**Product**
An above-knee prosthetic leg with a microprocessor knee, complete from socket to shoe. This is a premium product.

**Who needs it**
Active above-knee amputees, including heavy ones, who walk on stairs, slopes and rough ground and fear the knee giving way.

**Goals**
- Wearer up to 150 kg.
- Knee holds at least 100 Nm against bending, from straight to 100°.
- Changes between free swing and full hold within 0.15 s.
- Bends at least 120°, for sitting and kneeling.
- Runs five days on a charge, at six hours' walking a day.
- Stays safe to stand on if power fails.

**Size and mass**
- Under 5 kg with shoe.
- Knee and shin within 85 mm wide and 120 mm deep, to go under trousers.

**Must fit**
- The wearer's residual limb, from a plaster model.
- A size 42 shoe with 10 mm heel height; knee centre about 505 mm above the floor for the first wearer. Clinics must be able to fit other leg lengths with the same knee and foot.
- Clinics' modular connections: 34 mm tube, M36 x 1.5 socket thread, and the square alignment pyramid (17 mm across, 14° flanks, 25 mm dome radius, M8 set screws).
- Socket and foot each tilt at least 6° any way for alignment.

**Use and standards**
- Daily outdoor use in rain, sweat and dust; no swimming.
- No cables outside.
- ISO 10328 for the structure, ISO 22675 for the foot.
- No connection slips under 50 Nm of twist.

**Making it**
- 2,500 a year. Each socket is made for one wearer.
- We are a prosthetics maker. We have no heated press or autoclave for structural composites, and sockets are hand work by one technician at a time.

## Design

**What a 150 kg wearer does to the leg**

150 kg is 1,470 N on the socket's floor. Late in a step it acts at the ball of the foot, about 120 mm ahead of the ankle, so the upright connections see 1,470 × 0.12 = 176 Nm of bending. On stairs the knee has to give way slowly under 100 Nm, then swing freely a moment later.

A motor at the knee could do both. The cell that fits in the shin is 34 × 50 × 10 mm and stores 2 Ah × 3.7 V = 7.4 Wh, or 26.6 kJ. Lifting the wearer up one 0.18 m stair takes 265 J, so about 100 stairs would empty it. A friction brake of 30 mm radius, at a friction of 0.3, needs 100 / (0.03 × 0.3) = 11 kN of clamping, applied and released at every step. I choose an oil damper. The wearer's hip swings the leg, oil resists, and electricity only turns two small valves.

**Keeping the damper off dead centre**

The damper runs from a pin in the shin frame, 168.5 mm under the knee axis, to a pin on the knee head, 24.5 mm from that axis. The direction of this short crank decides the layout. At 15° above level, the pins would line up at 107° of bend, and at 100° the knee could hold only about 35 Nm. At 60°, less than 2 mm of metal would remain between the upper pin and the pyramid's seat. At 47° the dead centre lies at 139°, beyond the 135° stop, so the damper shortens all the way.

The bore is 24 mm and the relief valve opens at 210 bar: 452 mm² × 21 MPa = 9.5 kN. On the lever as it changes, that holds 136 Nm straight, 232 Nm near 58° and 165 Nm at 100°. A 20 mm bore would give 6.6 kN and only 94 Nm at the straight knee.

The 9.5 kN goes through a 16 mm hardened shaft into two needle bearings with centres 50 mm apart, 4.75 kN each. From the head's face to a bearing's centre is 9 mm, so the hollow shaft sees 4,750 × 9 / 341 mm³ = 125 MPa there. The head is milled from 7075, and both its pivot bores are reamed in one set-up. At full extension its nose lands on a polyurethane bumper about 37 mm ahead of the axis, so the rod takes no stop load. At full bend its ears meet an acetal block.

**Oil, two valves and one cell**

The 10 mm rod displaces 3.4 ml over its 43.7 mm stroke. A 28 mm reservoir piston gives way by 5.6 mm to take it. The spring behind that piston starts at about 315 N, which pushes the rod out with 40 N and helps the knee to straighten.

Each valve is a 5 mm steel spool in a liner of the same steel, so 0.006 mm of play survives warm oil. Round windows serve the swing, and tapering slots 0.5 mm wide meter the stance. Opposed ports cancel the side load. What remains is reservoir pressure under the spool, about 19 N on a PTFE washer: 19 × 0.1 × 2.3 mm = 0.004 Nm, plus the seal's friction. The 10 mm gearmotor gives 0.03 Nm. At 1,200°/s it covers the spool's 110° in 0.09 s.

The damper body is one piece of 7075, milled, bored from both ends and cross-drilled, so no hose or external pipe carries pressure. Seals, check valves, relief valve, bushes, bearings and motors are bought.

**A shin that is frame, case and clamp**

The frame has to hold bearings, damper, electronics and tube inside the trouser limit. A moulded carbon shell would be lightest, but we cannot cure one. Milling the hollow from a block would waste most of it. At 2,500 a year a wax tool pays, so I cast the frame in A356 by investment casting over a soluble core and machine the seats, holes and clamp slit. The cheeks stand 52 mm apart, and R3 blends join them to the bridge.

At its foot a slit clamp with two M5 screws grips the 34 mm tube. The clinic sets leg length with the tube, of which the clamp may hold 40 to 50 mm. We supply it 109, 149 and 189 mm long, each with its lead longer by as much. The clinic may cut the two longer ones by up to 40 mm, but not below 119 mm. The lead left over then adds at most 40 / 57 = 0.7 of a turn to the spare loop. That takes about 5 mm of height, and a 119 mm tube has 10 mm more than the shortest.

Covers are injection moulded. Most are PC-ABS. The shin cover is glass-filled nylon 1.5 mm thick, because it springs round the frame and hooks in. It is also the lid of the electronics tray, and squeezes a 1.7 mm foam strip into 1.2 mm.

**From the tube to the floor**

Strain gauges on the tube's end fitting read ankle moment and load, one under the flange of the damper's lower eye reads knee moment, and a magnet in the knee shaft gives the angle. The foot's two carbon leaves are bought, rated for 150 kg. At heel strike the load acts about 73 mm behind the leaves' lap and the bolts stand 36 mm ahead of its edge, so they take 1,470 × 73 / 36 = 3 kN. Two milled plates spread this over the carbon. A moulded TPE shell gives the foot its shape inside the shoe.

**From the knee to the limb**

The inner socket is 4 mm LDPE, vacuum-formed on the limb's model, soft at the brim. A plain plastic outer socket would have to be thick, so the outer is polyurethane resin drawn through carbon braid by vacuum at room temperature, 2.5 mm thick, with the carbon doubled near the anchor. Where the doubling ends, 1 mm of carbon on a mean radius of about 53 mm has a section modulus of 8.8 cm³. There 176 Nm gives 20 MPa, and the wearer's weight adds 4. A 7075 anchor with three arms is laminated in. It takes the threaded receiver, and a pinch ring locks the thread.

The pyramids are 420 steel, turned and milled. The receivers are turned 7075.

**Leads, assembly and service**

All leads run inside. Those from the damper have slack near its lower pivot, where it moves least, and enter the tray through a slit silicone seal. A plug pair inside the tube lets the tube be changed without opening the shin.

The damper is built and filled first, brought into the frame from behind and pinned. Then come the head with its pyramid, the washers and the shaft, and the upper pin. Angle board, tray, main board and cell follow, then the knee cap and side covers, with the shin cover last. The finished knee goes on the tube, and the socket on the knee. For service the shin cover comes off to reach board and cell. To change the damper, its leads are unplugged, the outer side cover is peeled off, and the pins, shaft and head come out first.

**Check against the brief**

The model still lacks the changes called for below: the thicker bridge and blends, the trimmed bumper and flexion stop, and a tube with leads for shorter legs. It shows the 109 mm tube only; the two longer ones and their leads aren't drawn.

- 150 kg, ISO 10328 and ISO 22675: missed until the frame is stronger, and then to be tested. The frame is the weak spot. I estimate the equivalent of 76 MPa reversed where bridge meets cheek, against 60 to 90 MPa that the cast alloy endures. A crack there would drop the wearer, so before anybody walks on the knee, bridge and blends must be thickened until the stress lies safely under 60 MPa, bumper and flexion stop trimmed to clear them, and the frame tested. How thick, and with what radius, must be worked out on the whole frame, because the cheeks bend with the bridge. The threads in the receivers also need the cyclic test.
- 100 Nm to 100°: met, lowest 136 Nm at the straight knee. Beyond that it fades to 89 Nm at 120° and about 21 Nm at 135°. I accept this for a compact damper.
- 0.15 s: to be tested; 0.09 s by the motor's speed. Gear and coupling have an estimated 6° of backlash, so the controller must approach each setting from the open side.
- 120° of bend: met, 135°.
- Five days: 6 h × 50 mA + 18 h × 4 mA = 372 mAh a day, 1,860 of 2,000 mAh. To be tested: that leaves 7%, but both currents are estimates. At the 60 mA for which the electronics' supply is laid out, five days would take 5 × (6 × 60 + 18 × 4) = 2,160 mAh. The draw in walking, valve motors included, must be measured and if need be cut to 50 mA before release. Every cell loses 7% in time, so service must measure it and change it before it falls to 1,860 mAh.
- Power failure: a 0.47 F capacitor feeds the move to stance damping. To be tested.
- Under 5 kg: met by estimate, 3.8 to 4.3 kg.
- 85 × 120 mm: met, 77 × 108 mm.
- Limb, shoe and modular connections: met; both sockets are formed on the limb's model, the foot's heel stands 24 − 14 = 10 mm above its ball, and tube (34 mm), socket thread (M36 x 1.5) and pyramids (17 mm, 14°, 25 mm dome radius, M8) have the clinics' sizes. Knee centre at 504.5 mm. Other leg lengths: met for knee centres up to 584.5 mm, with the longer tubes and their leads; missed below 504.5 mm. The plug pair and the spare loops fill the 109 mm tube, so it can't be cut. For shorter legs we must work out shorter leads, and the shortest tube that still holds them and the plugs.
- 6° of tilt: met, 7° at both pyramids.
- 50 Nm of twist: to be tested. I estimate 72 Nm at the tube clamp with the loosest fit.
- Rain, sweat and dust: to be tested. The tray is sealed, the boards are to be varnished and the frame's hollow drains.
- No cables outside: met.
- No heated press or autoclave: met, the carbon leaves are bought and the outer socket's resin sets at room temperature.
- 2,500 a year: not shown for the sockets. The hours that a technician needs for one pair must be timed, and the number of technicians worked out from them.
- Cost: not costed.

design.py (build123d, millimetres) builds the pieces and their assembly, and ends with product, the parts list, where each made piece names the folder of its shop programs. Its other words: bodies: what moves as one, the first standing still; joins: how the copies of a body hold; joints: a tree, each at 0 in the pose drawn; stops: copies that meet at the end of a range; loops: pins that close a linkage; springs: their two ends; order: each copy with the way it comes from, and how far; show: about six seconds of the product at work; carries: the load of its use; yearly: how many are made in a year; spec: the ratings, loads, sizes and flows of such a product; drives: what moves each axis; harnesses: wires and cables with their ends, holds and runs, cut to length. Part 1 of 4:

FILE: design.py
"""Left above-knee prosthesis: socket, hydraulic microprocessor knee, sensor tube, spring foot, shell and shoe.

x points to the heel, y to the inner side, z up. Knee pieces have their origin on the leg's centre line, damper pieces
on the lower damper pivot with z along the rod, receivers and pyramids at the centre of the dome, socket and foot on the floor.
"""

import functools
import math
from bisect import bisect
from collections import namedtuple
from itertools import accumulate

from build123d import *


# A machined hole. kind: drill, flat (flat bottom), ream, bore or tap; drilled: depth of a thread's core hole; lead, slope: width and angle of the chamfer at its mouth.
Bore = namedtuple("Bore", "at way d depth kind pitch drilled lead slope", defaults=("drill", 0, 0, 0, 45))
UP, DOWN, BACK, FORE, INNER, OUTER = (0, 0, 1), (0, 0, -1), (1, 0, 0), (-1, 0, 0), (0, 1, 0), (0, -1, 0)
SIDES = (-1, 1)


def sin(degrees):
    return math.sin(math.radians(degrees))


def cos(degrees):
    return math.cos(math.radians(degrees))


def tan(degrees):
    return math.tan(math.radians(degrees))


# ---- Skeleton
KNEE_Z = 512
FLEXION = 135
ALIGNMENT = 7
TOE_OUT = 10
KNEE_DOME = 8  # centre of the upper dome, over the knee's origin
FOOT_DOME_Z = 145
AXIS_X, AXIS_Z = 12, -7.5  # the knee axis lies so far under the ears that the damper shortens all the way to full flexion
CRANK, CRANK_ANGLE = 24.5, 47
UPPER_PIVOT = (AXIS_X + CRANK * cos(CRANK_ANGLE), AXIS_Z + CRANK * sin(CRANK_ANGLE))
LOWER_PIVOT = (5, -176)
DAMPER_LENGTH = math.dist(UPPER_PIVOT, LOWER_PIVOT)
DAMPER_LEAN = math.degrees(math.asin((UPPER_PIVOT[0] - LOWER_PIVOT[0]) / DAMPER_LENGTH))
STROKE = DAMPER_LENGTH - (math.dist((AXIS_X, AXIS_Z), LOWER_PIVOT) - CRANK)
RELIEF_BAR = 210

# ---- Skins. Rows: z, front x, rear x, half width, fullness in front, fullness behind, x of the widest line
KNEE_ROWS = (
    (-246, -22, 22, 22, 2.0, 2.0, 0),
    (-232, -23, 24, 24, 2.0, 2.0, 0),
    (-215, -24, 27, 26, 2.1, 2.1, 1),
    (-187, -28, 35, 30, 2.2, 2.3, 3),
    (-157, -32, 46, 34, 2.3, 2.4, 4),
    (-132, -36, 53, 36.5, 2.3, 2.5, 5),
    (-113, -39, 56, 37.5, 2.3, 2.6, 5),
    (-92, -41, 56, 38, 2.3, 2.7, 4),
    (-68, -44, 55, 38.5, 2.4, 2.8, 3),
    (-36, -47, 54, 38.5, 2.5, 3.0, 1),
    (-14, -51, 54, 37.5, 2.6, 3.0, 0),
    (2, -52, 54, 37, 2.6, 3.0, 0),
    (12, -49, 54, 36.5, 2.6, 3.0, 0),
    (19, -43, 52, 34, 2.6, 3.0, 0),
    (25, -32, 48, 27, 2.6, 3.0, 0),
)
SOCKET_ROWS = (
    (560, -20, 20, 20, 2.0, 2.0, 0),
    (571, -24, 24, 24, 2.0, 2.0, 0),
    (581, -30, 27.5, 28, 2.0, 2.0, -1),
    (591, -42, 30.5, 34, 2.0, 2.0, -6),
    (603, -56, 34, 42, 2.0, 2.0, -12),
    (620, -68, 38, 51, 2.0, 2.0, -16),
    (640, -78, 44, 59, 2.0, 2.0, -18),
    (665, -82, 54, 65, 2.1, 2.0, -15),
    (690, -83, 65, 70, 2.1, 2.0, -9),
    (725, -80, 77, 74, 2.1, 2.1, -2),
    (760, -76, 84, 77, 2.1, 2.1, 4),
    (800, -71.5, 92, 79.5, 2.1, 2.1, 10),
    (826, -73.5, 97, 81, 2.1, 2.1, 13),
    (867, -72, 105, 83, 2.1, 2.1, 18),
    (980, -64, 128, 88.5, 2.1, 2.1, 32),
)
FOOT_ROWS = (
    (8, -192, 54, 39, 2.5, 2.7, -115),
    (20, -198, 61, 43, 2.5, 2.7, -115),
    (31, -197, 63, 43, 2.5, 2.7, -112),
    (39, -186, 63, 41, 2.5, 2.6, -100),
    (45, -155, 63, 39, 2.4, 2.5, -75),
    (53, -122, 62, 37, 2.3, 2.4, -48),
    (65, -94, 60, 34, 2.2, 2.3, -24),
    (80, -68, 56, 31, 2.2, 2.3, -6),
    (95, -48, 52, 30, 2.2, 2.4, 4),
    (112, -38, 51, 30, 2.3, 2.5, 8),
)
SHOE_ROWS = (
    (24, -206, 70, 49, 2.3, 2.8, -115),
    (37, -204, 70, 48, 2.3, 2.8, -110),
    (45, -192, 70, 46, 2.4, 2.7, -95),
    (50, -168, 70, 44.5, 2.3, 2.6, -74),
    (59, -135, 69, 42, 2.2, 2.4, -44),
    (71, -108, 67, 39, 2.3, 2.3, -22),
    (86, -85, 64, 36, 2.3, 2.3, -8),
    (101, -68, 61, 35, 2.5, 2.3, 0),
    (128, -50, 60, 35, 2.8, 2.3, 4),
)

# ---- Frame and covers
FRAME_TOP, FRAME_BOTTOM = 21, -242
COVER_WALL, COVER_SEAT, FRAME_WALL = 1.5, 1.7, 4.5  # depths under the skin
SEAM, DRAFT, SHUT_OFF = 0.5, 1, 3
CREST_LINE = (1, 0.4, -25.7)  # the line down the shin: width, depth, and x where it runs out
FLANK_LINE = ((-38.5, -22), (-30, -80), (-22, -150), (-16, -236))  # a crease beside it on each side
COVER_BEVEL, SCOOP_BEVEL = (2.5, 0.7, 0.3), (3, 1.5, 3)  # width, depth, and how far it runs out past the edge
END_BEVEL = [(21.7, FRAME_BOTTOM), (30, FRAME_BOTTOM), (30, FRAME_BOTTOM + 5), (24.5, FRAME_BOTTOM + 5)]
CHEEK_GAP = 26
# The cheeks and the foot of the flanks are thickened inward (y, z), and a rim (half width, depth) spreads up both edges of the bay
CHEEK, CHEEK_BLEND = ((CHEEK_GAP, 30), (CHEEK_GAP, -52, 20), (36, -82), (45, -82), (45, 30)), 3
BAY_RIM, BAY_RIM_SPREAD = ((21.5, 1), (21.5, -4, 2), (36, -19), (36, 1)), 2.5
BAY_ENDS = ((-25, 12), (118, 3))  # place along the bay, and corner radius
# The cheeks' rear edge swells a little round the bearings
SCOOP = ((6, 30), (21.5, 17, 10), (28.5, -10, 15), (16.5, -30, 30), (17, -50, 30), (41, -80, 80), (60, -116), (80, -116), (80, 30))
SHIN_EDGE = ((-70, -15), (-38, -15, 2), (-26, -31, 40), (32, -126, 16), (24, -164, 100), (10, -250), (-70, -250))
SIDE_PANEL = ((-29, 13, 3), (19, 13, 6), (26.5, -9.5, 13), (14, -30, 20), (11, -60, 3))
CAP_TONGUE = (-12, 27, 28)  # z of its centre, half width, depth
CAP_BOTTOM, CAP_BACK = -44, -10
CAP_WALL, CAP_ROOF = 3, 2.6
CALF_NOTCH = (-92, 28, 31)  # clears the valve cover, and the socket at full flexion: z of its centre, half width, half height
BARBS = ((4, -134), (2, -176), (0, -214))  # x and z of the tops of the shin cover's barbs on each flank
BARB_L, BARB_W, BARB_H, BARB_PLAY = 5, 11, 0.8, 0.2
BRIDGE_X, BRIDGE_Z, SHELF_X = (-37.5, -30.5), (-44.5, -9), -21
BRIDGE = ((BRIDGE_X[0], BRIDGE_Z[0], 1), (-17.5, BRIDGE_Z[0], 2), (-17.5, -38.5, 2), (BRIDGE_X[1], -36.5, 1.5), (BRIDGE_X[1], -22.5, 1),
          (SHELF_X - 1.5, -17, 3), (SHELF_X, BRIDGE_Z[1], 1.5), (BRIDGE_X[0], BRIDGE_Z[1], 1))
BUMPER_T, BUMPER_HALF, BUMPER_SCREWS = 4, 22.5, [(-26, s * 19.5) for s in SIDES]
BEARING_D, BEARING_W, BEARING_Y, BEARING_BOSS = 22, 10, 20, 34  # drawn-cup needle bearing HK1610
BEARING_SEAT, BEARING_SEAL_BORE, CHEEK_FACE = 21.97, 19.5, 17  # 22 R6, as drawn cups ask in light metal
FACE_STOCK = 0.8
TUBE_D, TUBE_BORE, TUBE_SEAT = 34, 29, 50  # 34 mm modular prosthetic tube, cut to go in 40 to 50
FLOOR_T = 3  # the floor of the frame's hollow is the roof of the tube
FLOOR_Z = FRAME_BOTTOM + TUBE_SEAT + FLOOR_T
HAUNCH = ((0, FLOOR_Z), (20.5, FLOOR_Z, 4), (34, -132), (45, -132), (45, FLOOR_Z - 1), (0, FLOOR_Z - 1))
CLAMP_X, CLAMP_ZS, CLAMP_SLIT = 23.5, (-233, -222), 2
CLAMP_HALF, CLAMP_R = 11, 6  # y of the screws' seats, and the metal round their axes
CLAMP_FLANK = ((12, 17), (17, 19, 6), (CLAMP_X + CLAMP_R, 12, 1))  # a lug's side in plan, from inside the wall
CLAMP_SAW = (39, -232, 80)  # the slitting saw's centre x and z, and its diameter
PIVOT_D, PIVOT_BOSS, EYE_W, EYE_R, EYE_PLAY = 8, 18, 12, 9, 0.2
PIVOT_DROP = 1  # each boss lies so far under the lower pivot
BAY_LEAN = 8
# The electronics bay faces forward; its x runs to the outer side and its y up the shin
BAY = Plane((-12, 0, -162), x_dir=OUTER, z_dir=(-math.cos(math.radians(BAY_LEAN)), 0, -math.sin(math.radians(BAY_LEAN))))
TRAY_SCREWS = [(s * 23, y) for y in (20, 52, 100) for s in SIDES]
CHARGER_LEAN = 17
CHARGER = Plane((41.5, 0, -165), x_dir=INNER, z_dir=(math.cos(math.radians(CHARGER_LEAN)), 0, -math.sin(math.radians(CHARGER_LEAN))))
CHARGER_R, CHARGER_SCREWS, CHARGER_RIM = 17, ((0, 20), (0, -20)), (30, 1.5)  # the rim round the charger: bore and height
ANGLE_SEAT = Plane((AXIS_X, 32, AXIS_Z), BACK, OUTER)  # the angle board's seat in the inner cheek
ANGLE_SCREWS = ((-13, 6), (0, -14.5))
ANGLE_OUTLINE = ((-18, 10, 2), (8, 10, 8), (12, -2, 11), (-3.5, -27, 3), (-13, -27, 3))
ANGLE_BLEND, ANGLE_SOCKET = 1, (-8, -22)  # the socket stands in a round hole through the cheek
CAP_SCREWS = [(s * 18, -39.5) for s in SIDES]
STOP_SCREWS = [(s * 18, -29) for s in SIDES]


def spot(plane, x, y, z=0):
    """A point of a plane, in the coordinates that the plane lies in."""
    return tuple(plane.from_local_coords((x, y, z)))


FRAME_BEARING_BORE = Bore((AXIS_X, 40, AXIS_Z), OUTER, BEARING_SEAL_BORE, 80, "bore")
BEARING_MOUTHS = [Bore((AXIS_X, s * 40, AXIS_Z), (0, -s, 0), BEARING_D + 1.5, 39.5 - BEARING_Y - BEARING_W, "flat") for s in SIDES]
BEARING_SEATS = [Bore((AXIS_X, s * (BEARING_Y + BEARING_W + 0.5), AXIS_Z), (0, -s, 0), BEARING_SEAT, BEARING_W + 0.5, "bore", lead=0.5) for s in SIDES]
FRAME_PIVOT_BORE = Bore((LOWER_PIVOT[0], 31, LOWER_PIVOT[1]), OUTER, PIVOT_D, 62, "ream")
FRAME_TUBE_BORE = Bore((0, 0, FRAME_BOTTOM), UP, TUBE_D + 0.04, TUBE_SEAT, "bore", lead=0.6)  # 34 F7, for the h7 tube
DRAIN = Bore((31, 19, FLOOR_Z + 1.5), (-cos(35), -sin(35), 0), 4, 10)  # on the inner side
FLOOR_HOLE = Bore((-9, 0, FLOOR_Z - FLOOR_T), UP, 8, FLOOR_T + 0.5)  # the tube's lead and its plug pass here
ANGLE_HOLE = Bore(spot(ANGLE_SEAT, *ANGLE_SOCKET), OUTER, 10, 9, "flat")
CLAMP_HOLES = [
    *[Bore((CLAMP_X, 21, z), OUTER, 9, 21 - CLAMP_HALF, "flat") for z in CLAMP_ZS],
    *[Bore((CLAMP_X, CLAMP_HALF, z), OUTER, 5.5, CLAMP_HALF, "flat") for z in CLAMP_ZS],
    *[Bore((CLAMP_X, 0, z), OUTER, 5, 17, "tap", 0.8, 19) for z in CLAMP_ZS],
]
LOWER_LOCK_Y = 12
FRAME_HOLES = [
    DRAIN,
    *[Bore((*p, BRIDGE_Z[1]), DOWN, 3, 5, "tap", 0.5, 6) for p in BUMPER_SCREWS],
    *[Bore(spot(BAY, *p), tuple(-BAY.z_dir), 2.5, 5.5, "tap", 0.45, 8) for p in TRAY_SCREWS],
    *[Bore(spot(CHARGER, *p), tuple(-CHARGER.z_dir), 2.5, 7, "tap", 0.45, 9) for p in CHARGER_SCREWS],
    *[Bore(spot(ANGLE_SEAT, *p), OUTER, 2, 5, "tap", 0.4, 6.5) for p in ANGLE_SCREWS],
    *[Bore((BRIDGE_X[0], *p), BACK, 2.5, 8, "tap", 0.45, 9) for p in CAP_SCREWS],
    *[Bore((BRIDGE_X[0], *p), BACK, 3, 8.2, "tap", 0.5, 9.2) for p in STOP_SCREWS],
    Bore((LOWER_PIVOT[0] - PIVOT_BOSS / 2, LOWER_LOCK_Y, LOWER_PIVOT[1]), BACK, 4, 7, "tap", 0.7, 9),
]

# ---- Socket
SOCKET_BOTTOM, SOCKET_FLOOR = 571, 600
SOCKET_SKIN, BRAID_T = 1.5, 1  # the laminate: resin with knitted finishing plies, over two carbon braids
BRAID_END, BRAID_ROOF, BRAID_CUFF = SOCKET_BOTTOM + 2, SOCKET_FLOOR + 3, 628  # the carbon is solid round the anchor up to its roof, and doubled up to its cuff
SOCKET_WALL, LINER_GAP, LINER_WALL = SOCKET_SKIN + BRAID_T, 0.5, 4
LINER_DEPTH = SOCKET_WALL + LINER_GAP + LINER_WALL / 2
SOCKET_LEAN, LIMB_CENTRE = 9, (18, 867)  # the limb's axis, along which both sockets leave its model, and a point (x, z) on it
# The heights of the inner and the outer socket's edge, at even steps round the limb from the rear by the inner side
BRIM = (861, 859, 858, 856, 855, 854, 854, 854, 855, 857, 859, 863, 868, 874, 885, 902, 920, 930, 932, 929, 918, 900, 880, 867)
RIM = (847, 846, 846, 846, 846, 845, 845, 845, 846, 848, 850, 854, 859, 864, 873, 889, 908, 921, 924, 921, 909, 889, 867, 853)
BRIM_FLARE, SEAT_FLARE = 3.5, 5  # the inner socket rolls out over the outer one's edge, and so much further under the buttock
FLARE_START = 0.15  # where that roll begins, from the rim (0) to the brim (1)
LINER_END = (613, 648, -15)  # its round end: from, to, and x of its tip
LINER_FLAT, LINER_FLOOR = 20, 3.4  # so many degrees of that end are faced flat to this thickness, and stand on the resin
BRIM_SCREW, BRIM_WASHER, BRIM_NUT = (42, 911), (4, 13, 1.5), (5.5, 10, 6)  # x and z, on the outer side; bore, diameter, height; neck, flange, length
BRIM_GRIP = SOCKET_WALL + LINER_GAP + LINER_WALL + 0.2
AIR_VALVE, AIR_THREAD, AIR_SEAT = (-13, 672), 16, (19, 25, 4.5)  # on the inner side; its seat ring's neck, flange and length
AIR_HEAD, AIR_SEAL, AIR_FLAT, AIR_WINDOW = 24, 1, 5.2, 25  # the seal's thickness; the depth of the inner socket's flat under the skin
ANCHOR_H, ANCHOR_HUB, ANCHOR_ARM = 7, 48, 14
LOCK_RING_H = 12
ANCHOR_NECK, ANCHOR_DROP = 39.6, SOCKET_FLOOR - ANCHOR_H - SOCKET_BOTTOM + LOCK_RING_H - 0.5
ANCHOR_SLIT = (3, 11)  # four of them let the lock ring squeeze the neck on its thread: width and length
ANCHOR_ARMS = ((180, 37), (75, 28), (-75, 28))  # direction and reach
SOCKET_THREAD, SOCKET_PITCH = 36, 1.5  # M36 x 1.5 prosthetic threaded connector

# ---- Foot shell and shoe
FOOTBED = ((-230, 14), (-70, 14, 150), (20, 24, 150), (90, 24))  # 10 mm heel height
SHELL_TOP, SHELL_WALL, SHELL_RIM, SOCK_WALL = 105, 2.2, 4, 0.8
TOE_CLEFTS = ((14, -150), (-2, -158), (-16, -154), (-28, -146))  # y, and x of the root
SOLE_TOP, SHOE_WALL, OVERLAY = 30, 2.5, 1.2
# The middle of the collar's padded roll (x, z), from the eyestay to the heel, and its half height and half thickness
COLLAR, COLLAR_ROLL = ((-42, 96), (-29, 85), (-14, 75), (6, 66), (28, 65), (46, 73), (59, 80)), (7.5, 3.6)
STAY_TOP, HEEL_TOP = 101, 82
THROAT = ((-122, 12, 6), (-81, 18), (-50, 25), (-20, 25))  # half of the opening between the eyestays
TONGUE = ((-128, 53), (-100, 60, 60), (-23, 88, 12), (-25, 120, 12), (-70, 124), (-128, 124))
TONGUE_DEPTHS = (3.6, 7)  # of its two faces, under the shoe's skin
LINING = ((-125, SOLE_TOP + 2), (80, SOLE_TOP + 2), (80, 56), (-15, 56), (-55, 90), (-125, 90))
# Each crossing of the lace: x and y of its eyelets, and x of its crown
LACING = ((-116, 21, -118), (-104, 23, -107), (-93, 24, -96), (-81, 25.5, -86), (-70, 27, -77), (-59, 28.5, -69), (-48, 30, -60))
LACE_W, LACE_T, LACE_D, EYELET = 7, 2, 3.4, (3.8, 4.6, 7.4)  # the eyelet's bore, barrel and flange
FOXING_LINE = (25.5, 1, 0.6)  # round the sole: z, width, depth
# The edges of toe cap, eyestays and heel counter, which are sewn on the upper
SHOE_PANELS = (
    ((-230, 20), (-130, 20), (-128, 80), (-230, 80)),
    ((-126, 57.5), (-111, 61.5), (-96, 64, 30), (-68, 75, 30), (-38, 84), (-38, 110), (-126, 110)),
    ((40, 20), (90, 20), (90, 68), (52, 62, 12)),
)
SIDE_BAND = ((-119, 57), (-111, 47, 8), (-92, 48, 30), (-46, 67, 16), (-6, 48, 40), (36, 44, 15), (44, 53), (40, 57), (30, 52, 20),
             (-4, 56, 40), (-46, 76, 20), (-94, 56, 20), (-105, 54, 5), (-111, 60))

# ---- Pyramid connections: the modular prosthetic pyramid, held by four M8 set screws
DOME_R, DOME_BASE_R, PYRAMID_NECK, PYRAMID_TOP, PYRAMID_W, FLANK = 25, 20, 23, 35, 17, 14
ROOT_R, ROOT_FLOOR = 3, 22  # each flank runs into the dome over this radius
PILOT_D, KNEE_PILOT, FOOT_PILOT, DOWEL, DOWEL_Y = 16, 9, 12, (4, 10), 12  # a pilot centres each pyramid, and a dowel sets it square
HEAD_R, HEAD_HALF, HEAD_HUB, EAR_R, EAR_HALF = 19, 16, 15, 11.5, 14
ADAPTER_TOP = 159
CAVITY_R, SEAT_R, SET_SCREW_Z, SET_SCREW_L = 14.5, 18, 29.5, 16
RECEIVER_TOP, RECEIVER_D, LOCK_RING_D = SOCKET_BOTTOM - LOCK_RING_H - KNEE_Z - KNEE_DOME, 47, 45
RUN = 0.03  # running clearance, off the shaft


def dome(r):
    return math.sqrt(DOME_R**2 - r**2)


def flank_x(z):
    return PYRAMID_W / 2 - (PYRAMID_TOP - z) * tan(FLANK)


def pyramid_profile(base, pilot, rim):
    """The turned blank of a pyramid, whose flange lies on z = base."""
    r, tip, blank = (PILOT_D - RUN) / 2, base - pilot, dome(PYRAMID_NECK)
    return [(0, tip), (r - 0.7, tip), (r, tip + 0.7), (r, base), *rim, (DOME_BASE_R, dome(DOME_BASE_R)), (blank, PYRAMID_NECK, -DOME_R),
            (blank, PYRAMID_TOP - 0.5), (blank - 0.5, PYRAMID_TOP), (0, PYRAMID_TOP)]


def pyramid_seat(z, pilot):
    """The holes of a pyramid's pilot and dowel in the face that it stands on."""
    return [Bore((0, 0, z), DOWN, PILOT_D, pilot + 0.5, "bore", lead=0.4), Bore((0, DOWEL_Y, z), DOWN, DOWEL[0], 6.5, "ream")]


KNEE_FLANGE, KNEE_FLANGE_R, FOOT_FLANGE = HEAD_R - KNEE_DOME, 23, ADAPTER_TOP - FOOT_DOME_Z
KNEE_PYRAMID = pyramid_profile(KNEE_FLANGE, KNEE_PILOT, [(KNEE_FLANGE_R, KNEE_FLANGE), (KNEE_FLANGE_R, 13.5)])
FOOT_PYRAMID = pyramid_profile(FOOT_FLANGE, FOOT_PILOT, [(DOME_BASE_R, FOOT_FLANGE)])
KNEE_BOLTS, KNEE_BOLT_Z, FOOT_BOLT_Z = [(u * 12, v * 6.5) for u in SIDES for v in SIDES], -6.2, 127  # from below
REAR_BOLT_Z = 7.8  # the rear pair goes in through the shaft's bore, and its heads lie over the shaft
KNEE_PYRAMID_HOLES = [Bore((0, DOWEL_Y, KNEE_FLANGE), UP, DOWEL[0], 5, "ream"), *[Bore((*p, KNEE_FLANGE), UP, 5, 6, "tap", 0.8, 7.2) for p in KNEE_BOLTS]]
FOOT_PYRAMID_HOLES = [Bore((0, DOWEL_Y, FOOT_FLANGE), UP, DOWEL[0], 5, "ream"), Bore((0, 0, FOOT_FLANGE - FOOT_PILOT), UP, 10, 12.3, "tap", 1.5, 14.6)]
# Each set screw's tip on its flank; z points outward along the screw
FLANKS = [Plane(Rot(0, 0, 90 * k) * Pos(flank_x(SET_SCREW_Z), 0, SET_SCREW_Z) * Rot(0, 90 + FLANK, 0)) for k in range(4)]
RECEIVER_HOLES = [Bore(spot(p, 0, 0, 17), tuple(-p.z_dir), 8, 13.5, "tap", 1.25, 15.5) for p in FLANKS]
SEAT = [(CAVITY_R, dome(CAVITY_R)), (SEAT_R, dome(SEAT_R), DOME_R), (19.5, dome(SEAT_R))]
STUB_TOP = SOCKET_FLOOR - KNEE_Z - KNEE_DOME
WAIST_D, WAIST_Z = 20, (38, 50)  # the receiver's bore narrows behind the relief and the first turns of its thread
WAIST = [(CAVITY_R, WAIST_Z[1] + 6), (WAIST_D / 2, WAIST_Z[1]), (WAIST_D / 2, WAIST_Z[0]), (CAVITY_R, PYRAMID_TOP)]
RECEIVER = [*SEAT, (RECEIVER_D / 2, 30, -22), (RECEIVER_D / 2, RECEIVER_TOP - 5), (RECEIVER_D / 2 - 2, RECEIVER_TOP, -7.5), (SOCKET_THREAD / 2, RECEIVER_TOP),
            (SOCKET_THREAD / 2, STUB_TOP - 1), (SOCKET_THREAD / 2 - 1, STUB_TOP), (CAVITY_R, STUB_TOP), *WAIST]
RECEIVER_RELIEF = (33.8, RECEIVER_TOP, RECEIVER_TOP + 4)  # grooves and reliefs: root diameter, from, to
# The lock ring's lug lies on the outer side, and its screw points forward
PINCH_Y, LUG_HALF, LUG_OUT, LUG_BLEND, PINCH_SLIT, PINCH_SEAT = -24, 10, 29, 20, 2, 6
LOCK_RING_BORE = Bore((0, 0, LOCK_RING_H), DOWN, ANCHOR_NECK + 0.1, LOCK_RING_H + 0.5, "bore", lead=0.4)
PINCH_HOLES = [
    Bore((LUG_HALF + 4, PINCH_Y, LOCK_RING_H / 2), FORE, 9, LUG_HALF + 4 - PINCH_SEAT, "flat"),
    Bore((PINCH_SEAT, PINCH_Y, LOCK_RING_H / 2), FORE, 5.5, PINCH_SEAT, "flat"),
    Bore((0, PINCH_Y, LOCK_RING_H / 2), FORE, 5, LUG_HALF + 4, "tap", 0.8, LUG_HALF + 6),
]


def sleeve(bore, d, z0, z1, edge=0.3):
    """The profile of a ring or pin with broken outer edges."""
    return [(bore / 2, z0), (d / 2 - edge, z0), (d / 2, z0 + edge), (d / 2, z1 - edge), (d / 2 - edge, z1), (bore / 2, z1)]


# ---- Knee joint
SHAFT_D, SHAFT_BORE, SHAFT_HALF = 16, 10, BEARING_Y + BEARING_W
RACEWAY_D = 15.994  # 16 h6
SHAFT = sleeve(SHAFT_BORE, RACEWAY_D, -SHAFT_HALF, SHAFT_HALF, 0.6)
SHAFT_GROOVE = (15, -3, 3)
END_PLAY = 0.1
WASHER_T = CHEEK_FACE - HEAD_HALF - END_PLAY
THRUST_WASHER = [(SHAFT_D / 2 + 0.1, 0), (14, 0), (14, WASHER_T), (SHAFT_D / 2 + 0.1, WASHER_T)]
MAGNET_D, MAGNET_H = 6, 2.5
MAGNET_HOLDER = [(0, -6), (4.65, -6), (4.97, -5.7), (4.97, 0), (MAGNET_D / 2 + 0.05, 0), (MAGNET_D / 2 + 0.05, -MAGNET_H), (0, -MAGNET_H)]
UPPER_LOCK_Y, LOWER_PIN_HALF, PIN_FLAT, PIN_FLAT_W, PIN_SLOT = 10, 28, 3.5, 4, 1
BUSH_D, BUSH_BORE, PIN_D = 10, 8.02, 7.995  # wrapped bushes to ISO 3547, burnished once they are pressed in; pins 8 h6 in H7 seats
BUSH = sleeve(BUSH_BORE, BUSH_D + 0.04, -EYE_W / 2, EYE_W / 2)
FORK_W, FORK_X = EYE_W + 2 * EYE_PLAY, 18.5
EAR_ROOT = (UPPER_PIVOT[0] - CRANK * sin(FLEXION), UPPER_PIVOT[1] + CRANK * cos(FLEXION))  # the ears' lower flank stands upright at full flexion
HEAD_SHAFT_BORE = Bore((AXIS_X, HEAD_HALF, AXIS_Z), OUTER, SHAFT_D, 2 * HEAD_HALF + 1.5, "ream")
HEAD_LEAD_INS = [Bore((AXIS_X, -HEAD_HALF, AXIS_Z), INNER, SHAFT_D, 1, "bore", lead=0.4), Bore((UPPER_PIVOT[0], -EAR_HALF, UPPER_PIVOT[1]), INNER, PIVOT_D, 1, "bore", lead=0.4)]
HEAD_PIN_BORE = Bore((UPPER_PIVOT[0], EAR_HALF, UPPER_PIVOT[1]), OUTER, PIVOT_D, 2 * EAR_HALF + 1.5, "ream")
NOSE_R, NOSE_Z = 30, BRIDGE_Z[1] + BUMPER_T  # the head's nose lands on the bumper when the knee is straight
NOSE_STEPS = ((-14.5, KNEE_BOLT_Z), (-18.5, NOSE_Z))  # milled under it, for the front bolts' heads and for the bumper
NOSE = ((-NOSE_R - 1, NOSE_Z), (0, NOSE_Z), (HEAD_R, 0), (HEAD_R, HEAD_R), (-17, HEAD_R, 3), (-NOSE_R - 1, 2.5))
HEAD_SEAT, FLANGE_SEAT_R = pyramid_seat(HEAD_R, KNEE_PILOT), KNEE_FLANGE_R + 0.5
HEAD_BOTTOM, BOLT_SEATS = AXIS_Z - HEAD_HUB, 2 * [KNEE_BOLT_Z] + 2 * [REAR_BOLT_Z]
HEAD_BOLT_HOLES = [
    *[Bore((*p, HEAD_BOTTOM), UP, 9, z - HEAD_BOTTOM, "flat") for p, z in zip(KNEE_BOLTS, BOLT_SEATS)],
    *[Bore((*p, HEAD_R), DOWN, 5.3, HEAD_R - z + 0.5) for p, z in zip(KNEE_BOLTS, BOLT_SEATS)],
]
LOCK_SLOPE, LOCK_REACH, LOCK_SINK = 31, 32, 10  # the shaft's set screw slants down through the nose; its thread begins so far from the axis, in a counterbore
LOCK_PLANE = Plane((AXIS_X, 0, AXIS_Z), z_dir=(-cos(LOCK_SLOPE), 0, sin(LOCK_SLOPE))).offset(LOCK_REACH)
LOCK_COUNTERBORE = Bore(spot(LOCK_PLANE, 0, 0, LOCK_SINK), tuple(-LOCK_PLANE.z_dir), 6.4, LOCK_SINK)
EAR_FLANK = Plane((UPPER_PIVOT[0], UPPER_LOCK_Y, UPPER_PIVOT[1]), z_dir=(-cos(FLEXION), 0, -sin(FLEXION))).offset(EAR_R)  # the pin's set screw enters here, away from its thrust
HEAD_LOCKS = [Bore(tuple(LOCK_PLANE.origin), LOCK_COUNTERBORE.way, 6, 27, "tap", 1, 29), Bore(tuple(EAR_FLANK.origin), tuple(-EAR_FLANK.z_dir), 4, 9.7, "tap", 0.7, 11.5)]
STOP_T, STOP_HALF, STOP_H, STOP_FLOOR = 6, 22.5, 12, 1.5
STOP_REACH = round(AXIS_X + CRANK * cos(CRANK_ANGLE - FLEXION) - EAR_R - BRIDGE_X[1], 1)  # its post, as wide as the ears

# ---- Damper
BORE_D, RESERVOIR_D, ROD_D, BARREL_D, BARREL = 24, 28, 10, 31, (17, 127)
CAP_THREAD, CAP_THREAD_L, CAP_CORE, FINE = 27, 6.5, 9.6, 1
GUIDE_SEAT = (25, 109)  # wider than the bore, so that the piston's seal goes in clear of the upper port: diameter and floor
WALL_Z = (44.5, 54)  # the wall between reservoir and lower chamber
BLOCK_Z, BLOCK_R, RIB_R, RIB_TOP = (37, 70), 15.8, 4.2, 107
RIB_STEP = (20, 114)  # the rib steps in under the valve cover's cone: radius and top
EYE_SCREWS = [(0, s * 18.5) for s in SIDES]  # they hold the lower eye square to the valve block
VALVE_X, VALVE_Y, SPOOL_D, LINER_D, COLLAR_D, COLLAR_H = 19, 13.5, 5, 8, 12, 3.5
PORT_Z, GALLERY_Z, PASSAGE_D, WINDOW_D = 56.2, 45.5, 3.3, 2.5
PORT_SLANT = 33
UPPER_PORT = Bore((GUIDE_SEAT[0] / 2 - 2 * sin(PORT_SLANT), 0, 113.2), (sin(PORT_SLANT), 0, -cos(PORT_SLANT)), WINDOW_D, 13.5, "flat")  # from the guide's seat down into the riser
CARTRIDGE_D, CARTRIDGE_L, CARTRIDGES, RISER_SEAT_Z = 5.5, 7.3, [(-3, -5), (-3, 5), (5, 0)], 54.3
PLUG_D, PLUG_L, RISER_PLUG_D, RISER_PLUG_L = 4, 4, 6, 6.5
VALVE_BOSS, PLATE_T, PLATE_SCREWS = 9, 3, [(24.5, s * 6) for s in SIDES]
BLOCK_REAR = [(VALVE_X, -VALVE_Y, VALVE_BOSS), *[(*p, 4) for p in PLATE_SCREWS], (VALVE_X, VALVE_Y, VALVE_BOSS)]
BLOCK_BACK = PLATE_SCREWS[0][0] + 4
MOTOR_D, MOTOR_L, MOTOR_NOSE, MOTOR_PITCH = 10, 32, 6, 0.5
SLOT_W, SLOT_DEPTH, BLADE_PLAY = 1.5, 2.2, 0.1
HOOD_HOLES = [Bore((BLOCK_BACK, s * 5, 59), FORE, 2.5, 5.3, "tap", 0.45, 6.5) for s in SIDES]
HOOD_WALL, HOOD_FRONT = 1.5, ((10, 53.5), (-8, 123.8))  # the lower and the upper end of its open front
HOOD_SIDE = (*HOOD_FRONT[::-1], *[(x + 40, z - s * 40 * tan(SHUT_OFF)) for s, (x, z) in zip(SIDES, HOOD_FRONT)])
# Inside of the valve cover: z, back, half width, fullness
HOOD_ROWS = ((53, BLOCK_BACK, 23, 5.8), (70, BLOCK_BACK, 23, 5.8), (87, BLOCK_BACK, 23, 4.4), (105, 25.4, 21.2, 4.4), (115, 20.6, 18.4, 2.8), (124, 15.8, 15.6, 2))
# Each valve's x runs along its ports, toward the passage that feeds it
VALVE_AXES = [Pos(VALVE_X, -VALVE_Y) * Rot(0, 0, 180 - math.degrees(math.atan2(VALVE_Y, VALVE_X))), Pos(VALVE_X, VALVE_Y) * Rot(0, 0, -90)]
# A pin in the motor plate keys each liner, and runs in a notch of the spool's collar; the encoder takes its zero at the notch's end
VALVE_TURN = 110
HOMING_R, HOMING_PIN, NOTCH_W, NOTCH, KEY_W = 5, (2, 8), 2.5, (90 - VALVE_TURN // 2, 90 + VALVE_TURN // 2), 2.1
NOTCH_PATH = [(HOMING_R * math.cos(a), HOMING_R * math.sin(a)) for a in map(math.radians, (NOTCH[0], sum(NOTCH) / 2, NOTCH[1]))]
HOMING_HOLES = [Bore(tuple((axis * Pos(*NOTCH_PATH[-1], PLATE_T)).position), DOWN, HOMING_PIN[0], PLATE_T + 1.5, "ream") for axis in VALVE_AXES]
TO_FLEXION_VALVE = Vector(VALVE_X, -VALVE_Y, 0).normalized()
PASSAGES = [
    # lower chamber to flexion valve; extension valve to riser; the gallery under both valves; gallery to reservoir
    Bore(tuple(Vector(VALVE_X, -VALVE_Y, PORT_Z) + TO_FLEXION_VALVE * VALVE_BOSS), tuple(-TO_FLEXION_VALVE), PASSAGE_D, 21),
    Bore((VALVE_X, VALVE_Y + VALVE_BOSS, PORT_Z), OUTER, PASSAGE_D - 0.3, VALVE_Y + VALVE_BOSS),
    Bore((VALVE_X, VALVE_Y + VALVE_BOSS, GALLERY_Z), OUTER, PASSAGE_D, VALVE_Y + VALVE_BOSS),
    Bore((VALVE_X, -VALVE_Y - VALVE_BOSS, GALLERY_Z), INNER, PASSAGE_D, VALVE_Y + VALVE_BOSS),
    Bore((BLOCK_BACK, 0, GALLERY_Z), FORE, PASSAGE_D, 18),
]
PLUG_SEATS = [Bore(p.at, p.way, PLUG_D, PLUG_L) for p in PASSAGES]
CYLINDER_TOP_HOLES = [
    Bore((0, 0, BARREL[1]), DOWN, BORE_D, BARREL[1] - WALL_Z[1], "bore"),
    Bore((0, 0, BARREL[1]), DOWN, GUIDE_SEAT[0], BARREL[1] - GUIDE_SEAT[1], "bore"),
    Bore((0, 0, BARREL[1]), DOWN, CAP_THREAD, 8, "tap", FINE, CAP_CORE),
]
COLLAR_Z = BLOCK_Z[1] - COLLAR_H
LINER_Z = (49, COLLAR_Z - 2, COLLAR_Z)  # a valve liner's end, and both faces of its flange
SEAL_SLOPE, RING_SLOPE, ROD_LEAD = 15, 30, 2  # the lead-ins that PTFE seals and O-rings pass, and the length of the rod's
SEAT_LEAD_IN = Bore((0, 0, BARREL[1] - CAP_CORE), DOWN, GUIDE_SEAT[0], 1, "bore", lead=0.45, slope=RING_SLOPE)
BORE_LEAD_IN = Bore((0, 0, GUIDE_SEAT[1]), DOWN, BORE_D, 3, "bore", lead=(GUIDE_SEAT[0] - BORE_D) / 2, slope=SEAL_SLOPE)
LINER_SEATS = [Bore((VALVE_X, s * VALVE_Y, LINER_Z[1]), DOWN, LINER_D, LINER_Z[1] - GALLERY_Z + 0.5, "ream", lead=0.4, slope=RING_SLOPE) for s in SIDES]
COLLAR_SEATS = [Bore((VALVE_X, s * VALVE_Y, BLOCK_Z[1]), DOWN, COLLAR_D + 0.2, BLOCK_Z[1] - LINER_Z[1], "flat") for s in SIDES]
RESERVOIR_BORE = Bore((0, 0, BARREL[0]), UP, RESERVOIR_D, WALL_Z[0] - BARREL[0], "bore", lead=0.6, slope=RING_SLOPE)
FILL_PORT = Bore((VALVE_X, VALVE_Y, BLOCK_Z[0]), UP, 5, 9.5, "tap", 0.8, 11)
CYLINDER_BOTTOM_HOLES = [
    Bore((VALVE_X, 0, BLOCK_Z[0]), UP, CARTRIDGE_D, RISER_SEAT_Z - BLOCK_Z[0], "ream"),
    Bore((VALVE_X, 0, BLOCK_Z[0]), UP, RISER_PLUG_D, RISER_PLUG_L, "flat"),
    *[Bore((*p, BARREL[0]), UP, 4, 9, "tap", 0.7, 11) for p in EYE_SCREWS],
]
# The cartridges stand on shoulders, against which the lower chamber's pressure holds them
CARTRIDGE_SEATS = [Bore((*p, WALL_Z[1]), DOWN, CARTRIDGE_D, CARTRIDGE_L, "ream", lead=0.3) for p in CARTRIDGES]
CYLINDER_JIG_HOLES = [
    *CARTRIDGE_SEATS,
    *[Bore((*p, WALL_Z[0]), UP, 4, 3) for p in CARTRIDGES],
    Bore((VALVE_X, 0, RISER_SEAT_Z), UP, PASSAGE_D + 0.7, 47.5),
    *PLUG_SEATS,
    *PASSAGES,
    FILL_PORT,
    *[Bore((*p, BLOCK_Z[1]), DOWN, 2.5, 6, "tap", 0.45, 7.5) for p in PLATE_SCREWS],
    *HOOD_HOLES,
]
GUIDE_Z, GUIDE_BORE, ROD_R = (113, 131), ROD_D + 0.15, (ROD_D - RUN) / 2
WIPER_GROOVE, WIPER_LIP = (14, 127.4, 130), 12.4  # the wiper's foot snaps in under a lip of this bore
WIPER = [(ROD_R, 127.5), (7.1, 127.5), (7.1, 129.9), (6.1, 129.9), (6.1, 131), (5.3, 131.8), (ROD_R, 131.8)]
GUIDE_SEAL_Z, ROD_SEAL_Z, PISTON_SEAL_Z, RESERVOIR_SEAL_Z, SPOOL_SEAL_Z, LINER_SEAL_Z = 115.3, 123, 105.1, 40, 62.5, 62
ROD_SEAL_GROOVE = (14.9, ROD_SEAL_Z - 1.1, ROD_SEAL_Z + 1.1)  # ISO 7425-2
# A split gland: the rod seal is laid in flat from the oil side, and the bronze ring that guides the rod is pressed in after it
GLAND_D, GLAND_PRESS, GLAND_FLANGE, GLAND_BORE = 16, 0.04, (17.4, 1), ROD_D + 0.03
GLAND_STEP = ROD_SEAL_GROOVE[1] - 0.2 - (GLAND_D - ROD_SEAL_GROOVE[0]) / 2 / tan(SEAL_SLOPE)
GLAND = [(GLAND_BORE / 2, GUIDE_Z[0] - GLAND_FLANGE[1]), (GLAND_FLANGE[0] / 2, GUIDE_Z[0] - GLAND_FLANGE[1]), (GLAND_FLANGE[0] / 2, GUIDE_Z[0]),
         ((GLAND_D + GLAND_PRESS) / 2, GUIDE_Z[0]), ((GLAND_D + GLAND_PRESS) / 2, GLAND_STEP - 0.3), (7.3, ROD_SEAL_GROOVE[1]), (GLAND_BORE / 2, ROD_SEAL_GROOVE[1])]
GUIDE_R = GUIDE_SEAT[0] / 2 - RUN
GUIDE = [(GLAND_D / 2 + 0.3, GUIDE_Z[0]), (GUIDE_R - 0.4, GUIDE_Z[0]), (GUIDE_R, GUIDE_Z[0] + 0.4),
         (GUIDE_R, 120.2), (CAP_THREAD / 2, 121.2), (CAP_THREAD / 2, BARREL[1]), (BARREL_D / 2, BARREL[1]),
         (BARREL_D / 2, GUIDE_Z[1] - 1), (BARREL_D / 2 - 1, GUIDE_Z[1]), (WIPER_LIP / 2, GUIDE_Z[1]), (WIPER_LIP / 2, WIPER_GROOVE[1]), (GUIDE_BORE / 2, WIPER_GROOVE[1]),
         (GUIDE_BORE / 2, ROD_SEAL_GROOVE[2]), (ROD_SEAL_GROOVE[0] / 2, ROD_SEAL_GROOVE[2]), (ROD_SEAL_GROOVE[0] / 2, ROD_SEAL_GROOVE[1] - 0.2),
         (GLAND_D / 2, GLAND_STEP), (GLAND_D / 2, GUIDE_Z[0] + 0.3)]
BLEED_PORT = Bore((-9.6, 0, GUIDE_Z[1]), DOWN, 3, 5, "tap", 0.5, 6)
# A sunk set screw presses a ball on the bleed passage, so the head's ears clear it at whatever angle the guide tightens
BLEED_D, BLEED_BALL, BLEED_SCREW_L = 1.5, 2.38, 4
BLEED_BALL_DEPTH = BLEED_PORT.drilled + 0.3 * (BLEED_PORT.d - BLEED_PORT.pitch - BLEED_D) - math.sqrt(BLEED_BALL**2 - BLEED_D**2) / 2
GUIDE_HOLES = [*[Bore((0, s * 11, GUIDE_Z[1]), DOWN, 3, 2.5) for s in SIDES], BLEED_PORT, Bore((BLEED_PORT.at[0], 0, GUIDE_Z[0]), UP, BLEED_D, 12.5)]
PISTON_Z, HUB_D, HUB_TOP, ROD_THREAD = (98.5, 107.7), 13.6, 110, 8  # the hub stays 2 mm off the gland ring when the knee is straight
PISTON = [(ROD_THREAD / 2, PISTON_Z[0]), (11.2, PISTON_Z[0]), (11.95, PISTON_Z[0] + 0.7), (11.95, PISTON_Z[1] - 0.3), (11.6, PISTON_Z[1]), (HUB_D / 2, PISTON_Z[1]),
          (HUB_D / 2, HUB_TOP - 0.4), (HUB_D / 2 - 0.4, HUB_TOP), (ROD_THREAD / 2, HUB_TOP)]
PISTON_SPANNER = [Bore((0, s * 7.2, PISTON_Z[0]), UP, 3, 3) for s in SIDES]  # piston and eye are tightened against each other
GLIDE_GROOVE = (21, 99.7, 102.7)
EYE_NECK, EYE_STUD = 10, (6, 0.75, 10)  # the eye is solid under its bush and screws into the rod: thread, pitch and length
ROD_Z = (HUB_TOP, DAMPER_LENGTH - EYE_NECK)
ROD_TIP, STUD_TIP, STUD_R = PISTON_Z[0] + 0.5, -EYE_NECK - EYE_STUD[2], EYE_STUD[0] / 2

ROD = [(0, ROD_TIP), (3.3, ROD_TIP), (ROD_THREAD / 2, ROD_TIP + 0.7), (ROD_THREAD / 2, ROD_Z[0]), (ROD_R, ROD_Z[0]), (ROD_R, ROD_Z[1] - ROD_LEAD),
       (ROD_R - ROD_LEAD * tan(SEAL_SLOPE), ROD_Z[1]), (0, ROD_Z[1])]
ROD_HOLE = Bore((0, 0, ROD_Z[1]), DOWN, EYE_STUD[0], EYE_STUD[2] + 1.5, "tap", EYE_STUD[1], EYE_STUD[2] + 4)
ROD_EYE = [(0, STUD_TIP), (STUD_R - 0.5, STUD_TIP), (STUD_R, STUD_TIP + 0.5), (STUD_R, -EYE_NECK), (5.8, -EYE_NECK), (EYE_R, -3), (EYE_R, 0), (0, EYE_R, -EYE_R)]
STUD_RELIEF = (5, -EYE_NECK - 2, -EYE_NECK)
EYE_BORE = Bore((0, -EYE_W / 2, 0), INNER, BUSH_D, EYE_W + 1, "ream", lead=0.3)
EYE_FLANGE, EYE_TOP, EYE_SCREW_Z, SPRING_POCKET, SPRING_BOSS, SPRING_Z = 8.5, 20.2, 12.7, 24, 16, (12.5, 40)
EYE_SCREW_HOLES = [Bore((*p, EYE_FLANGE), UP, *size) for size in ((7.5, EYE_SCREW_Z - EYE_FLANGE, "flat"), (4.2, BARREL[0] - EYE_FLANGE + 1)) for p in EYE_SCREWS]
SPRING_VENT = Bore((0, 10, SPRING_Z[0]), DOWN, 1.5, 5)
RESERVOIR_Z = (28, 42)  # 1.5 ml of oil in reserve over it; under its full stroke, room for the oil to warm by 75 K
RESERVOIR_PISTON = [(0, SPRING_Z[1]), (SPRING_POCKET / 2, SPRING_Z[1]), *sleeve(SPRING_POCKET, RESERVOIR_D - 0.06, *RESERVOIR_Z, 0.4)[:-1], (0, RESERVOIR_Z[1])]
# The extension assist: 315 N on the oil push the rod out with 40 N, which straightens the knee from any angle
RESERVOIR_SPRING = dict(wire=3.4, outer=23.4, active_coils=3.5, free_length=34, fitted_length=SPRING_Z[1] - SPRING_Z[0])
SPOOL_PLAY, LINER_PRESS, SPOOL_WASHER = 0.006, 0.03, (3.2, 6, 0.5)
SPOOL_Z, SPOOL_R = (LINER_Z[0] + 1, BLOCK_Z[1] - SPOOL_WASHER[2] - END_PLAY), (SPOOL_D - SPOOL_PLAY) / 2
SPOOL_BORE = Bore((0, 0, SPOOL_Z[0]), UP, 3, 8)
SPOOL_WINDOW = Bore((SPOOL_D / 2 + 0.2, 0, PORT_Z), FORE, WINDOW_D, SPOOL_D + 1)  # drilled, not spark-eroded
# A metering slot trails from each window, and grows shallower from the turn at which the windows shut to that at which it ends.
# At 60 degrees a second, 20 to 106 N m lie between 70 and 90 degrees. Sawn, not spark-eroded
METER_W, METER_DEPTH, METER_TURNS = 0.5, 0.35, (60, 105)
LINER_PORTS = Bore((LINER_D / 2, 0, PORT_Z), FORE, WINDOW_D, LINER_D + 1)
LINER_MOUTH = Bore((0, 0, COLLAR_Z), DOWN, SPOOL_D, 1, "bore", lead=0.3, slope=RING_SLOPE)


def headed(bore, r, z0, z1, z2):
    """The profile of a spool or its liner: a shank from z0, and a collar from z1 to z2."""
    return [(bore / 2, z0), (r - 0.4, z0), (r, z0 + 0.4), (r, z1), (COLLAR_D / 2, z1), (COLLAR_D / 2, z2 - 0.2), (COLLAR_D / 2 - 0.2, z2), (bore / 2, z2)]


def seal_groove(z, root, width):
    return (root, z - width / 2, z + width / 2)


GUIDE_GROOVES = [seal_groove(GUIDE_SEAL_Z, 22.6, 2), (25.4, BARREL[1] - 1.6, BARREL[1])]
PISTON_GROOVES = [seal_groove(PISTON_SEAL_Z, 19.1, 2.2), GLIDE_GROOVE]  # ISO 7425-1
SLIPPER_SQUEEZE = 0.35  # the rubber behind the piston's and the rod's PTFE seal, against its groove
ROD_RELIEF = (6.6, ROD_Z[0] - 2, ROD_Z[0])
RESERVOIR_GROOVE = seal_groove(RESERVOIR_SEAL_Z, 25.5, 2)
SPOOL_GROOVE = seal_groove(SPOOL_SEAL_Z, 3.3, 1.4)
LINER_SEAL_GROOVE = seal_groove(LINER_SEAL_Z, 6.5, 1.4)
LINER_GROOVE = seal_groove(PORT_Z, 6.8, 5)  # it feeds both ports alike, so that the oil puts no side load on the spool

# ---- Electronics, in the coordinates of the bay
TRAY_T, TRAY_ENDS, BOARD_LIFT = 2, (-10, 117.6), 2.5
TRAY_DEPTH, GASKET_T = 2.7, 1.7  # the tray's edge lies so deep under the skin, and carries foam so thick
LEAD_Z = 5.2  # the height of the leads in the board's sockets
LOW_SOCKETS = {"EXT": -14.6, "TUBE": -5.6, "MOMENT": 4, "FLEX": 14.6}
SEAL_WINDOW, SEAL_T, SEAL_SLIT, LEAD_HOLE = (18.5, 2.5), 4, 0.15, {"EXT": 1.9, "TUBE": 1.5, "MOMENT": 1.9, "FLEX": 1.9}  # the window's half sizes
GROMMETS, GROMMET_HOLE = [(s * 21, 65) for s in SIDES], 6
BOARD_T, SMALL_BOARD_T = 1.2, 0.8
BOARD_OUTLINE = ((-20, 0, 1), (20, 0, 1), (26.5, 15, 3), (26.5, 56, 2), (-26.5, 56, 2), (-26.5, 15, 3))
BOARD_SCREWS = TRAY_SCREWS[:4]
CELL, CELL_Y = (34, 50, 10), 90.2  # prismatic 103450 cell
REAR_COVER_T, COIL_D, COIL_POCKET = 4, 24, 2.8

# ---- Sensor tube
SLEEVE_Z, SLEEVE_D, SLEEVE_BORE, SLEEVE_SEAL = (47, 63.5), (41, 36.8), 37, (29, 3)
SPIGOT_Z, SPIGOT_R, SPIGOT_BLEND, GLUE_GAP = (66, 111), 14.9, 6, 0.1
SENSOR_BORE, SENSOR_ROOF, TUBE_BOARD_D = 20, (38, 41), 25.6
TUBE_BOARD_Z = SPIGOT_Z[1] - 1.5
# The gauged length is the plain foot of the spigot, over one blend
SENSOR_BODY = [(0, SENSOR_ROOF[0]), (CAVITY_R, SENSOR_ROOF[0]), *SEAT, (22, 24, -11), (22, SLEEVE_Z[0] - 3), (20.7, SLEEVE_Z[0], -4.5), (SLEEVE_BORE / 2 - 0.05, SLEEVE_Z[0]),
               (SLEEVE_BORE / 2 - 0.05, 49), (SPIGOT_R, 54.4, SPIGOT_BLEND), (SPIGOT_R, SPIGOT_Z[1] - 0.6), (SPIGOT_R - 0.6, SPIGOT_Z[1]), (13, SPIGOT_Z[1]), (13, TUBE_BOARD_Z),
               (SENSOR_BORE / 2, TUBE_BOARD_Z), (SENSOR_BORE / 2, SENSOR_ROOF[1]), (0, SENSOR_ROOF[1])]
GAUGE_Z = 58
GAUGE_HOLES = [Bore((0, s * SPIGOT_R, GAUGE_Z), (0, -s, 0), 4, 6) for s in SIDES]  # on the neutral axis
# Bonded at its foot only; its lip floats on the seal, so that it takes no load past the gauges
SENSOR_SLEEVE = [(SLEEVE_BORE / 2, SLEEVE_Z[0]), (SLEEVE_D[0] / 2 - 0.3, SLEEVE_Z[0]), (SLEEVE_D[0] / 2, SLEEVE_Z[0] + 0.3), (SLEEVE_D[0] / 2, 53), (SLEEVE_D[1] / 2, SLEEVE_Z[1] - 0.8),
                 (SLEEVE_D[1] / 2 - 0.8, SLEEVE_Z[1]), (SPIGOT_R + 0.5, SLEEVE_Z[1]), (SPIGOT_R + 0.5, SLEEVE_Z[1] - 1.3), (17.4, SLEEVE_Z[1] - 1.3), (SLEEVE_BORE / 2, 57)]
TUBE_Z = FOOT_DOME_Z + SPIGOT_Z[0]
TUBE_L = KNEE_Z + FRAME_BOTTOM + TUBE_SEAT - TUBE_Z
TUBE_STOP = SPIGOT_Z[1] - SPIGOT_Z[0] - 0.6 - GLUE_GAP  # the bored seat ends in a cone, on which the spigot's chamfer centres
TUBE = [*sleeve(2 * (SPIGOT_R + GLUE_GAP), TUBE_D, 0, TUBE_L, 0.4)[:-1], (TUBE_BORE / 2, TUBE_L), (TUBE_BORE / 2, TUBE_STOP + 0.5), (SPIGOT_R + GLUE_GAP, TUBE_STOP)]
TUBE_TICKS = [(z, 0.2 if z % 25 else 0.35) for z in range(10, TUBE_L - 4, 5)]  # the cutting scale: z and depth

# ---- Spring foot. A leaf's underside: straights (length) and arcs (radius, degrees), and its thickness at their ends
LEAF_T, LEAF_BACK, LEAF_TOP, LEAF_HALF, TOE_HALF, TOE_R, LEAF_CORNER = (10, 10, 8, 8, 6.5, 4.5), 23, 157, 24, 28, 20, 12
HEEL_T, HEEL_R, LEAF_SLOPE, HEEL_SLOPE, LEAF_BEND, HEEL_BEND = (6, 6, 5.5, 5, 4.5, 3.5), 20, 20, 23, 80, 35
LEAF_UPRIGHT, TOE_L, TOE_SLIT, LAP_START, HEEL_FLAT = 37, 68, (8, 60, 11), 12, 22  # the slit: width, length, relief hole
LEAF_FLOORS = [FOOTBED[k][1] + SHELL_WALL + SOCK_WALL for k in (0, -1)]


def trace(start, heading, path):
    """The places (point, heading) at the start and end of each step of a leaf's path, and at the middle of an arc."""
    here, steps = Vector(start), []
    for step in path:
        if isinstance(step, tuple):
            radius = math.copysign(step[0], step[1])
            centre = here + Vector(-sin(heading), cos(heading)) * radius
            steps.append([(centre + Vector(sin(h), -cos(h)) * radius, h) for h in (heading, heading + step[1] / 2, heading + step[1])])
        else:
            steps.append([(here + Vector(cos(heading), sin(heading)) * run, heading) for run in (0, step)])
        here, heading = steps[-1][-1]
    return steps


LEAF_RUN = (LEAF_TOP - LEAF_UPRIGHT - LEAF_BEND - LEAF_FLOORS[0]) / sin(LEAF_SLOPE)
LEAF = trace((LEAF_BACK, LEAF_TOP), -90, [LEAF_UPRIGHT, (LEAF_BEND, LEAF_SLOPE - 90), LEAF_RUN, (LEAF_BEND, -LEAF_SLOPE), TOE_L])
# The lap of the two leaves: x runs up the slope, z stands on the forefoot leaf's underside
LAP = Plane((LEAF[2][-1][0].X, 0, LEAF[2][-1][0].Y), (cos(LEAF_SLOPE), 0, sin(LEAF_SLOPE)), (-sin(LEAF_SLOPE), 0, cos(LEAF_SLOPE)))
HEEL_START, HEEL_LAP = spot(LAP, LAP_START, 0, -HEEL_T[0])[::2], LEAF_RUN - LAP_START
HEEL_RISE = HEEL_LAP * sin(LEAF_SLOPE) + HEEL_BEND * (2 * cos(HEEL_SLOPE) - cos(LEAF_SLOPE) - 1)
HEEL_RUN = (HEEL_START[1] + HEEL_RISE - LEAF_FLOORS[1]) / sin(HEEL_SLOPE)
HEEL = trace(HEEL_START, LEAF_SLOPE, [HEEL_LAP, (HEEL_BEND, -LEAF_SLOPE - HEEL_SLOPE), HEEL_RUN, (HEEL_BEND, HEEL_SLOPE), HEEL_FLAT])
TOE_X, HEEL_X = LEAF[-1][-1][0].X, HEEL[-1][-1][0].X
# The bolts stand 36 mm ahead of the lap's rear edge, about which the heel pries, and clamp both leaves between two plates
LAP_X, LAP_Y, LAP_HOLE, LAP_SINK = 31, 12, 6.6, 13.44
LAP_BOLTS = [(LAP_X, s * LAP_Y) for s in SIDES]
LAP_PLATE, LAP_BEVEL, HEEL_PLATE_T, NUT_PLATE_T = (10, 22, 8), 2, 5, 3  # half length, half width and corner radius
ADAPTER_BACK, ADAPTER_BOLTS = LEAF_BACK - LEAF_T[0], [(s * 11, 140) for s in SIDES]
ADAPTER_FRONT, ADAPTER_HALF, ADAPTER_FACET = -18, 18, 9
ADAPTER_SIDE = ((ADAPTER_BACK, ADAPTER_TOP), (ADAPTER_FRONT, ADAPTER_TOP), (-12, 118, 8), (-4, 112, 4), (ADAPTER_BACK, 112, 7))
ADAPTER_PLAN = ((ADAPTER_BACK + 1, -ADAPTER_HALF), (ADAPTER_BACK + 1, ADAPTER_HALF), (ADAPTER_FRONT + ADAPTER_FACET, ADAPTER_HALF),
                (ADAPTER_FRONT + ADAPTER_FACET - ADAPTER_HALF, 0), (ADAPTER_FRONT + ADAPTER_FACET, -ADAPTER_HALF))
ADAPTER_SEAT = pyramid_seat(ADAPTER_TOP, FOOT_PILOT)
FOOT_BOLT_HOLES = [Bore((0, 0, ADAPTER_SIDE[-1][1]), UP, 17, FOOT_BOLT_Z - ADAPTER_SIDE[-1][1], "flat"), Bore((0, 0, FOOT_BOLT_Z), UP, 10.5, 21)]
ADAPTER_HOLES = [Bore((ADAPTER_BACK, *p), FORE, 8, 15.5, "tap", 1.25, 18.5) for p in ADAPTER_BOLTS]
BACKPLATE_T, BACKPLATE_HALF, BACKPLATE_Z, BACKPLATE_SINK = 8, 22, (113, 157), 4.4
LEAF_HOLES = [Bore((LEAF_BACK, *p), FORE, 8.5, LEAF_T[0] + 1) for p in ADAPTER_BOLTS] + [Bore(spot(LAP, *p), tuple(LAP.z_dir), LAP_HOLE, LEAF_T[2] + 1) for p in LAP_BOLTS]
# Close pockets in the shell take both leaves' ends: x from, x to, z of the leaf's top at the mouth
POCKETS = [(-220, TOE_X + 20, LEAF_FLOORS[0] + 5), (HEEL_X - 12, 90, LEAF_FLOORS[1] + 3.9)]
POCKET_ROOF, POCKET_PLAY = 4, 0.1
HEEL_HOLES = [Bore(spot(LAP, *p, -HEEL_T[0]), tuple(LAP.z_dir), LAP_HOLE, HEEL_T[0] + 1) for p in LAP_BOLTS]


# ======== Features that the pieces share


def corners(points):
    """The edges round a polygon whose corners (u, v, radius) may be rounded: (start, end) or (start, middle, end)."""
    flat, runs = [Vector(p[0], p[1]) for p in points], []
    for k, p in enumerate(points):
        here = flat[k]
        if len(p) < 3:
            runs.append((here,))
            continue
        a, b = (flat[k - 1] - here).normalized(), (flat[(k + 1) % len(flat)] - here).normalized()
        half = math.acos(a.dot(b)) / 2
        reach, rise = p[2] / math.tan(half), p[2] / math.sin(half) - p[2]
        runs.append((here + a * reach, here + (a + b).normalized() * rise, here + b * reach))
    edges = []
    for run, following in zip(runs, runs[1:] + runs[:1]):
        edges += [run] * (len(run) == 3) + [(run[-1], following[0])] * ((run[-1] - following[0]).length > 1e-6)
    return edges


def sketch_of(plane, edges, grow=0):
    with BuildSketch(plane) as sketch:
        with BuildLine():
            for edge in edges:
                (ThreePointArc if len(edge) == 3 else Line)(*edge)
        make_face()
        if grow:
            offset(amount=grow)
    return sketch.sketch


def outline(plane, points, grow=0):
    return sketch_of(plane, corners(points), grow)


def panel(plane, u0, u1, v0, v1, r=0):
    return outline(plane, [(u, v, r) if r else (u, v) for u, v in ((u0, v0), (u1, v0), (u1, v1), (u0, v1))])
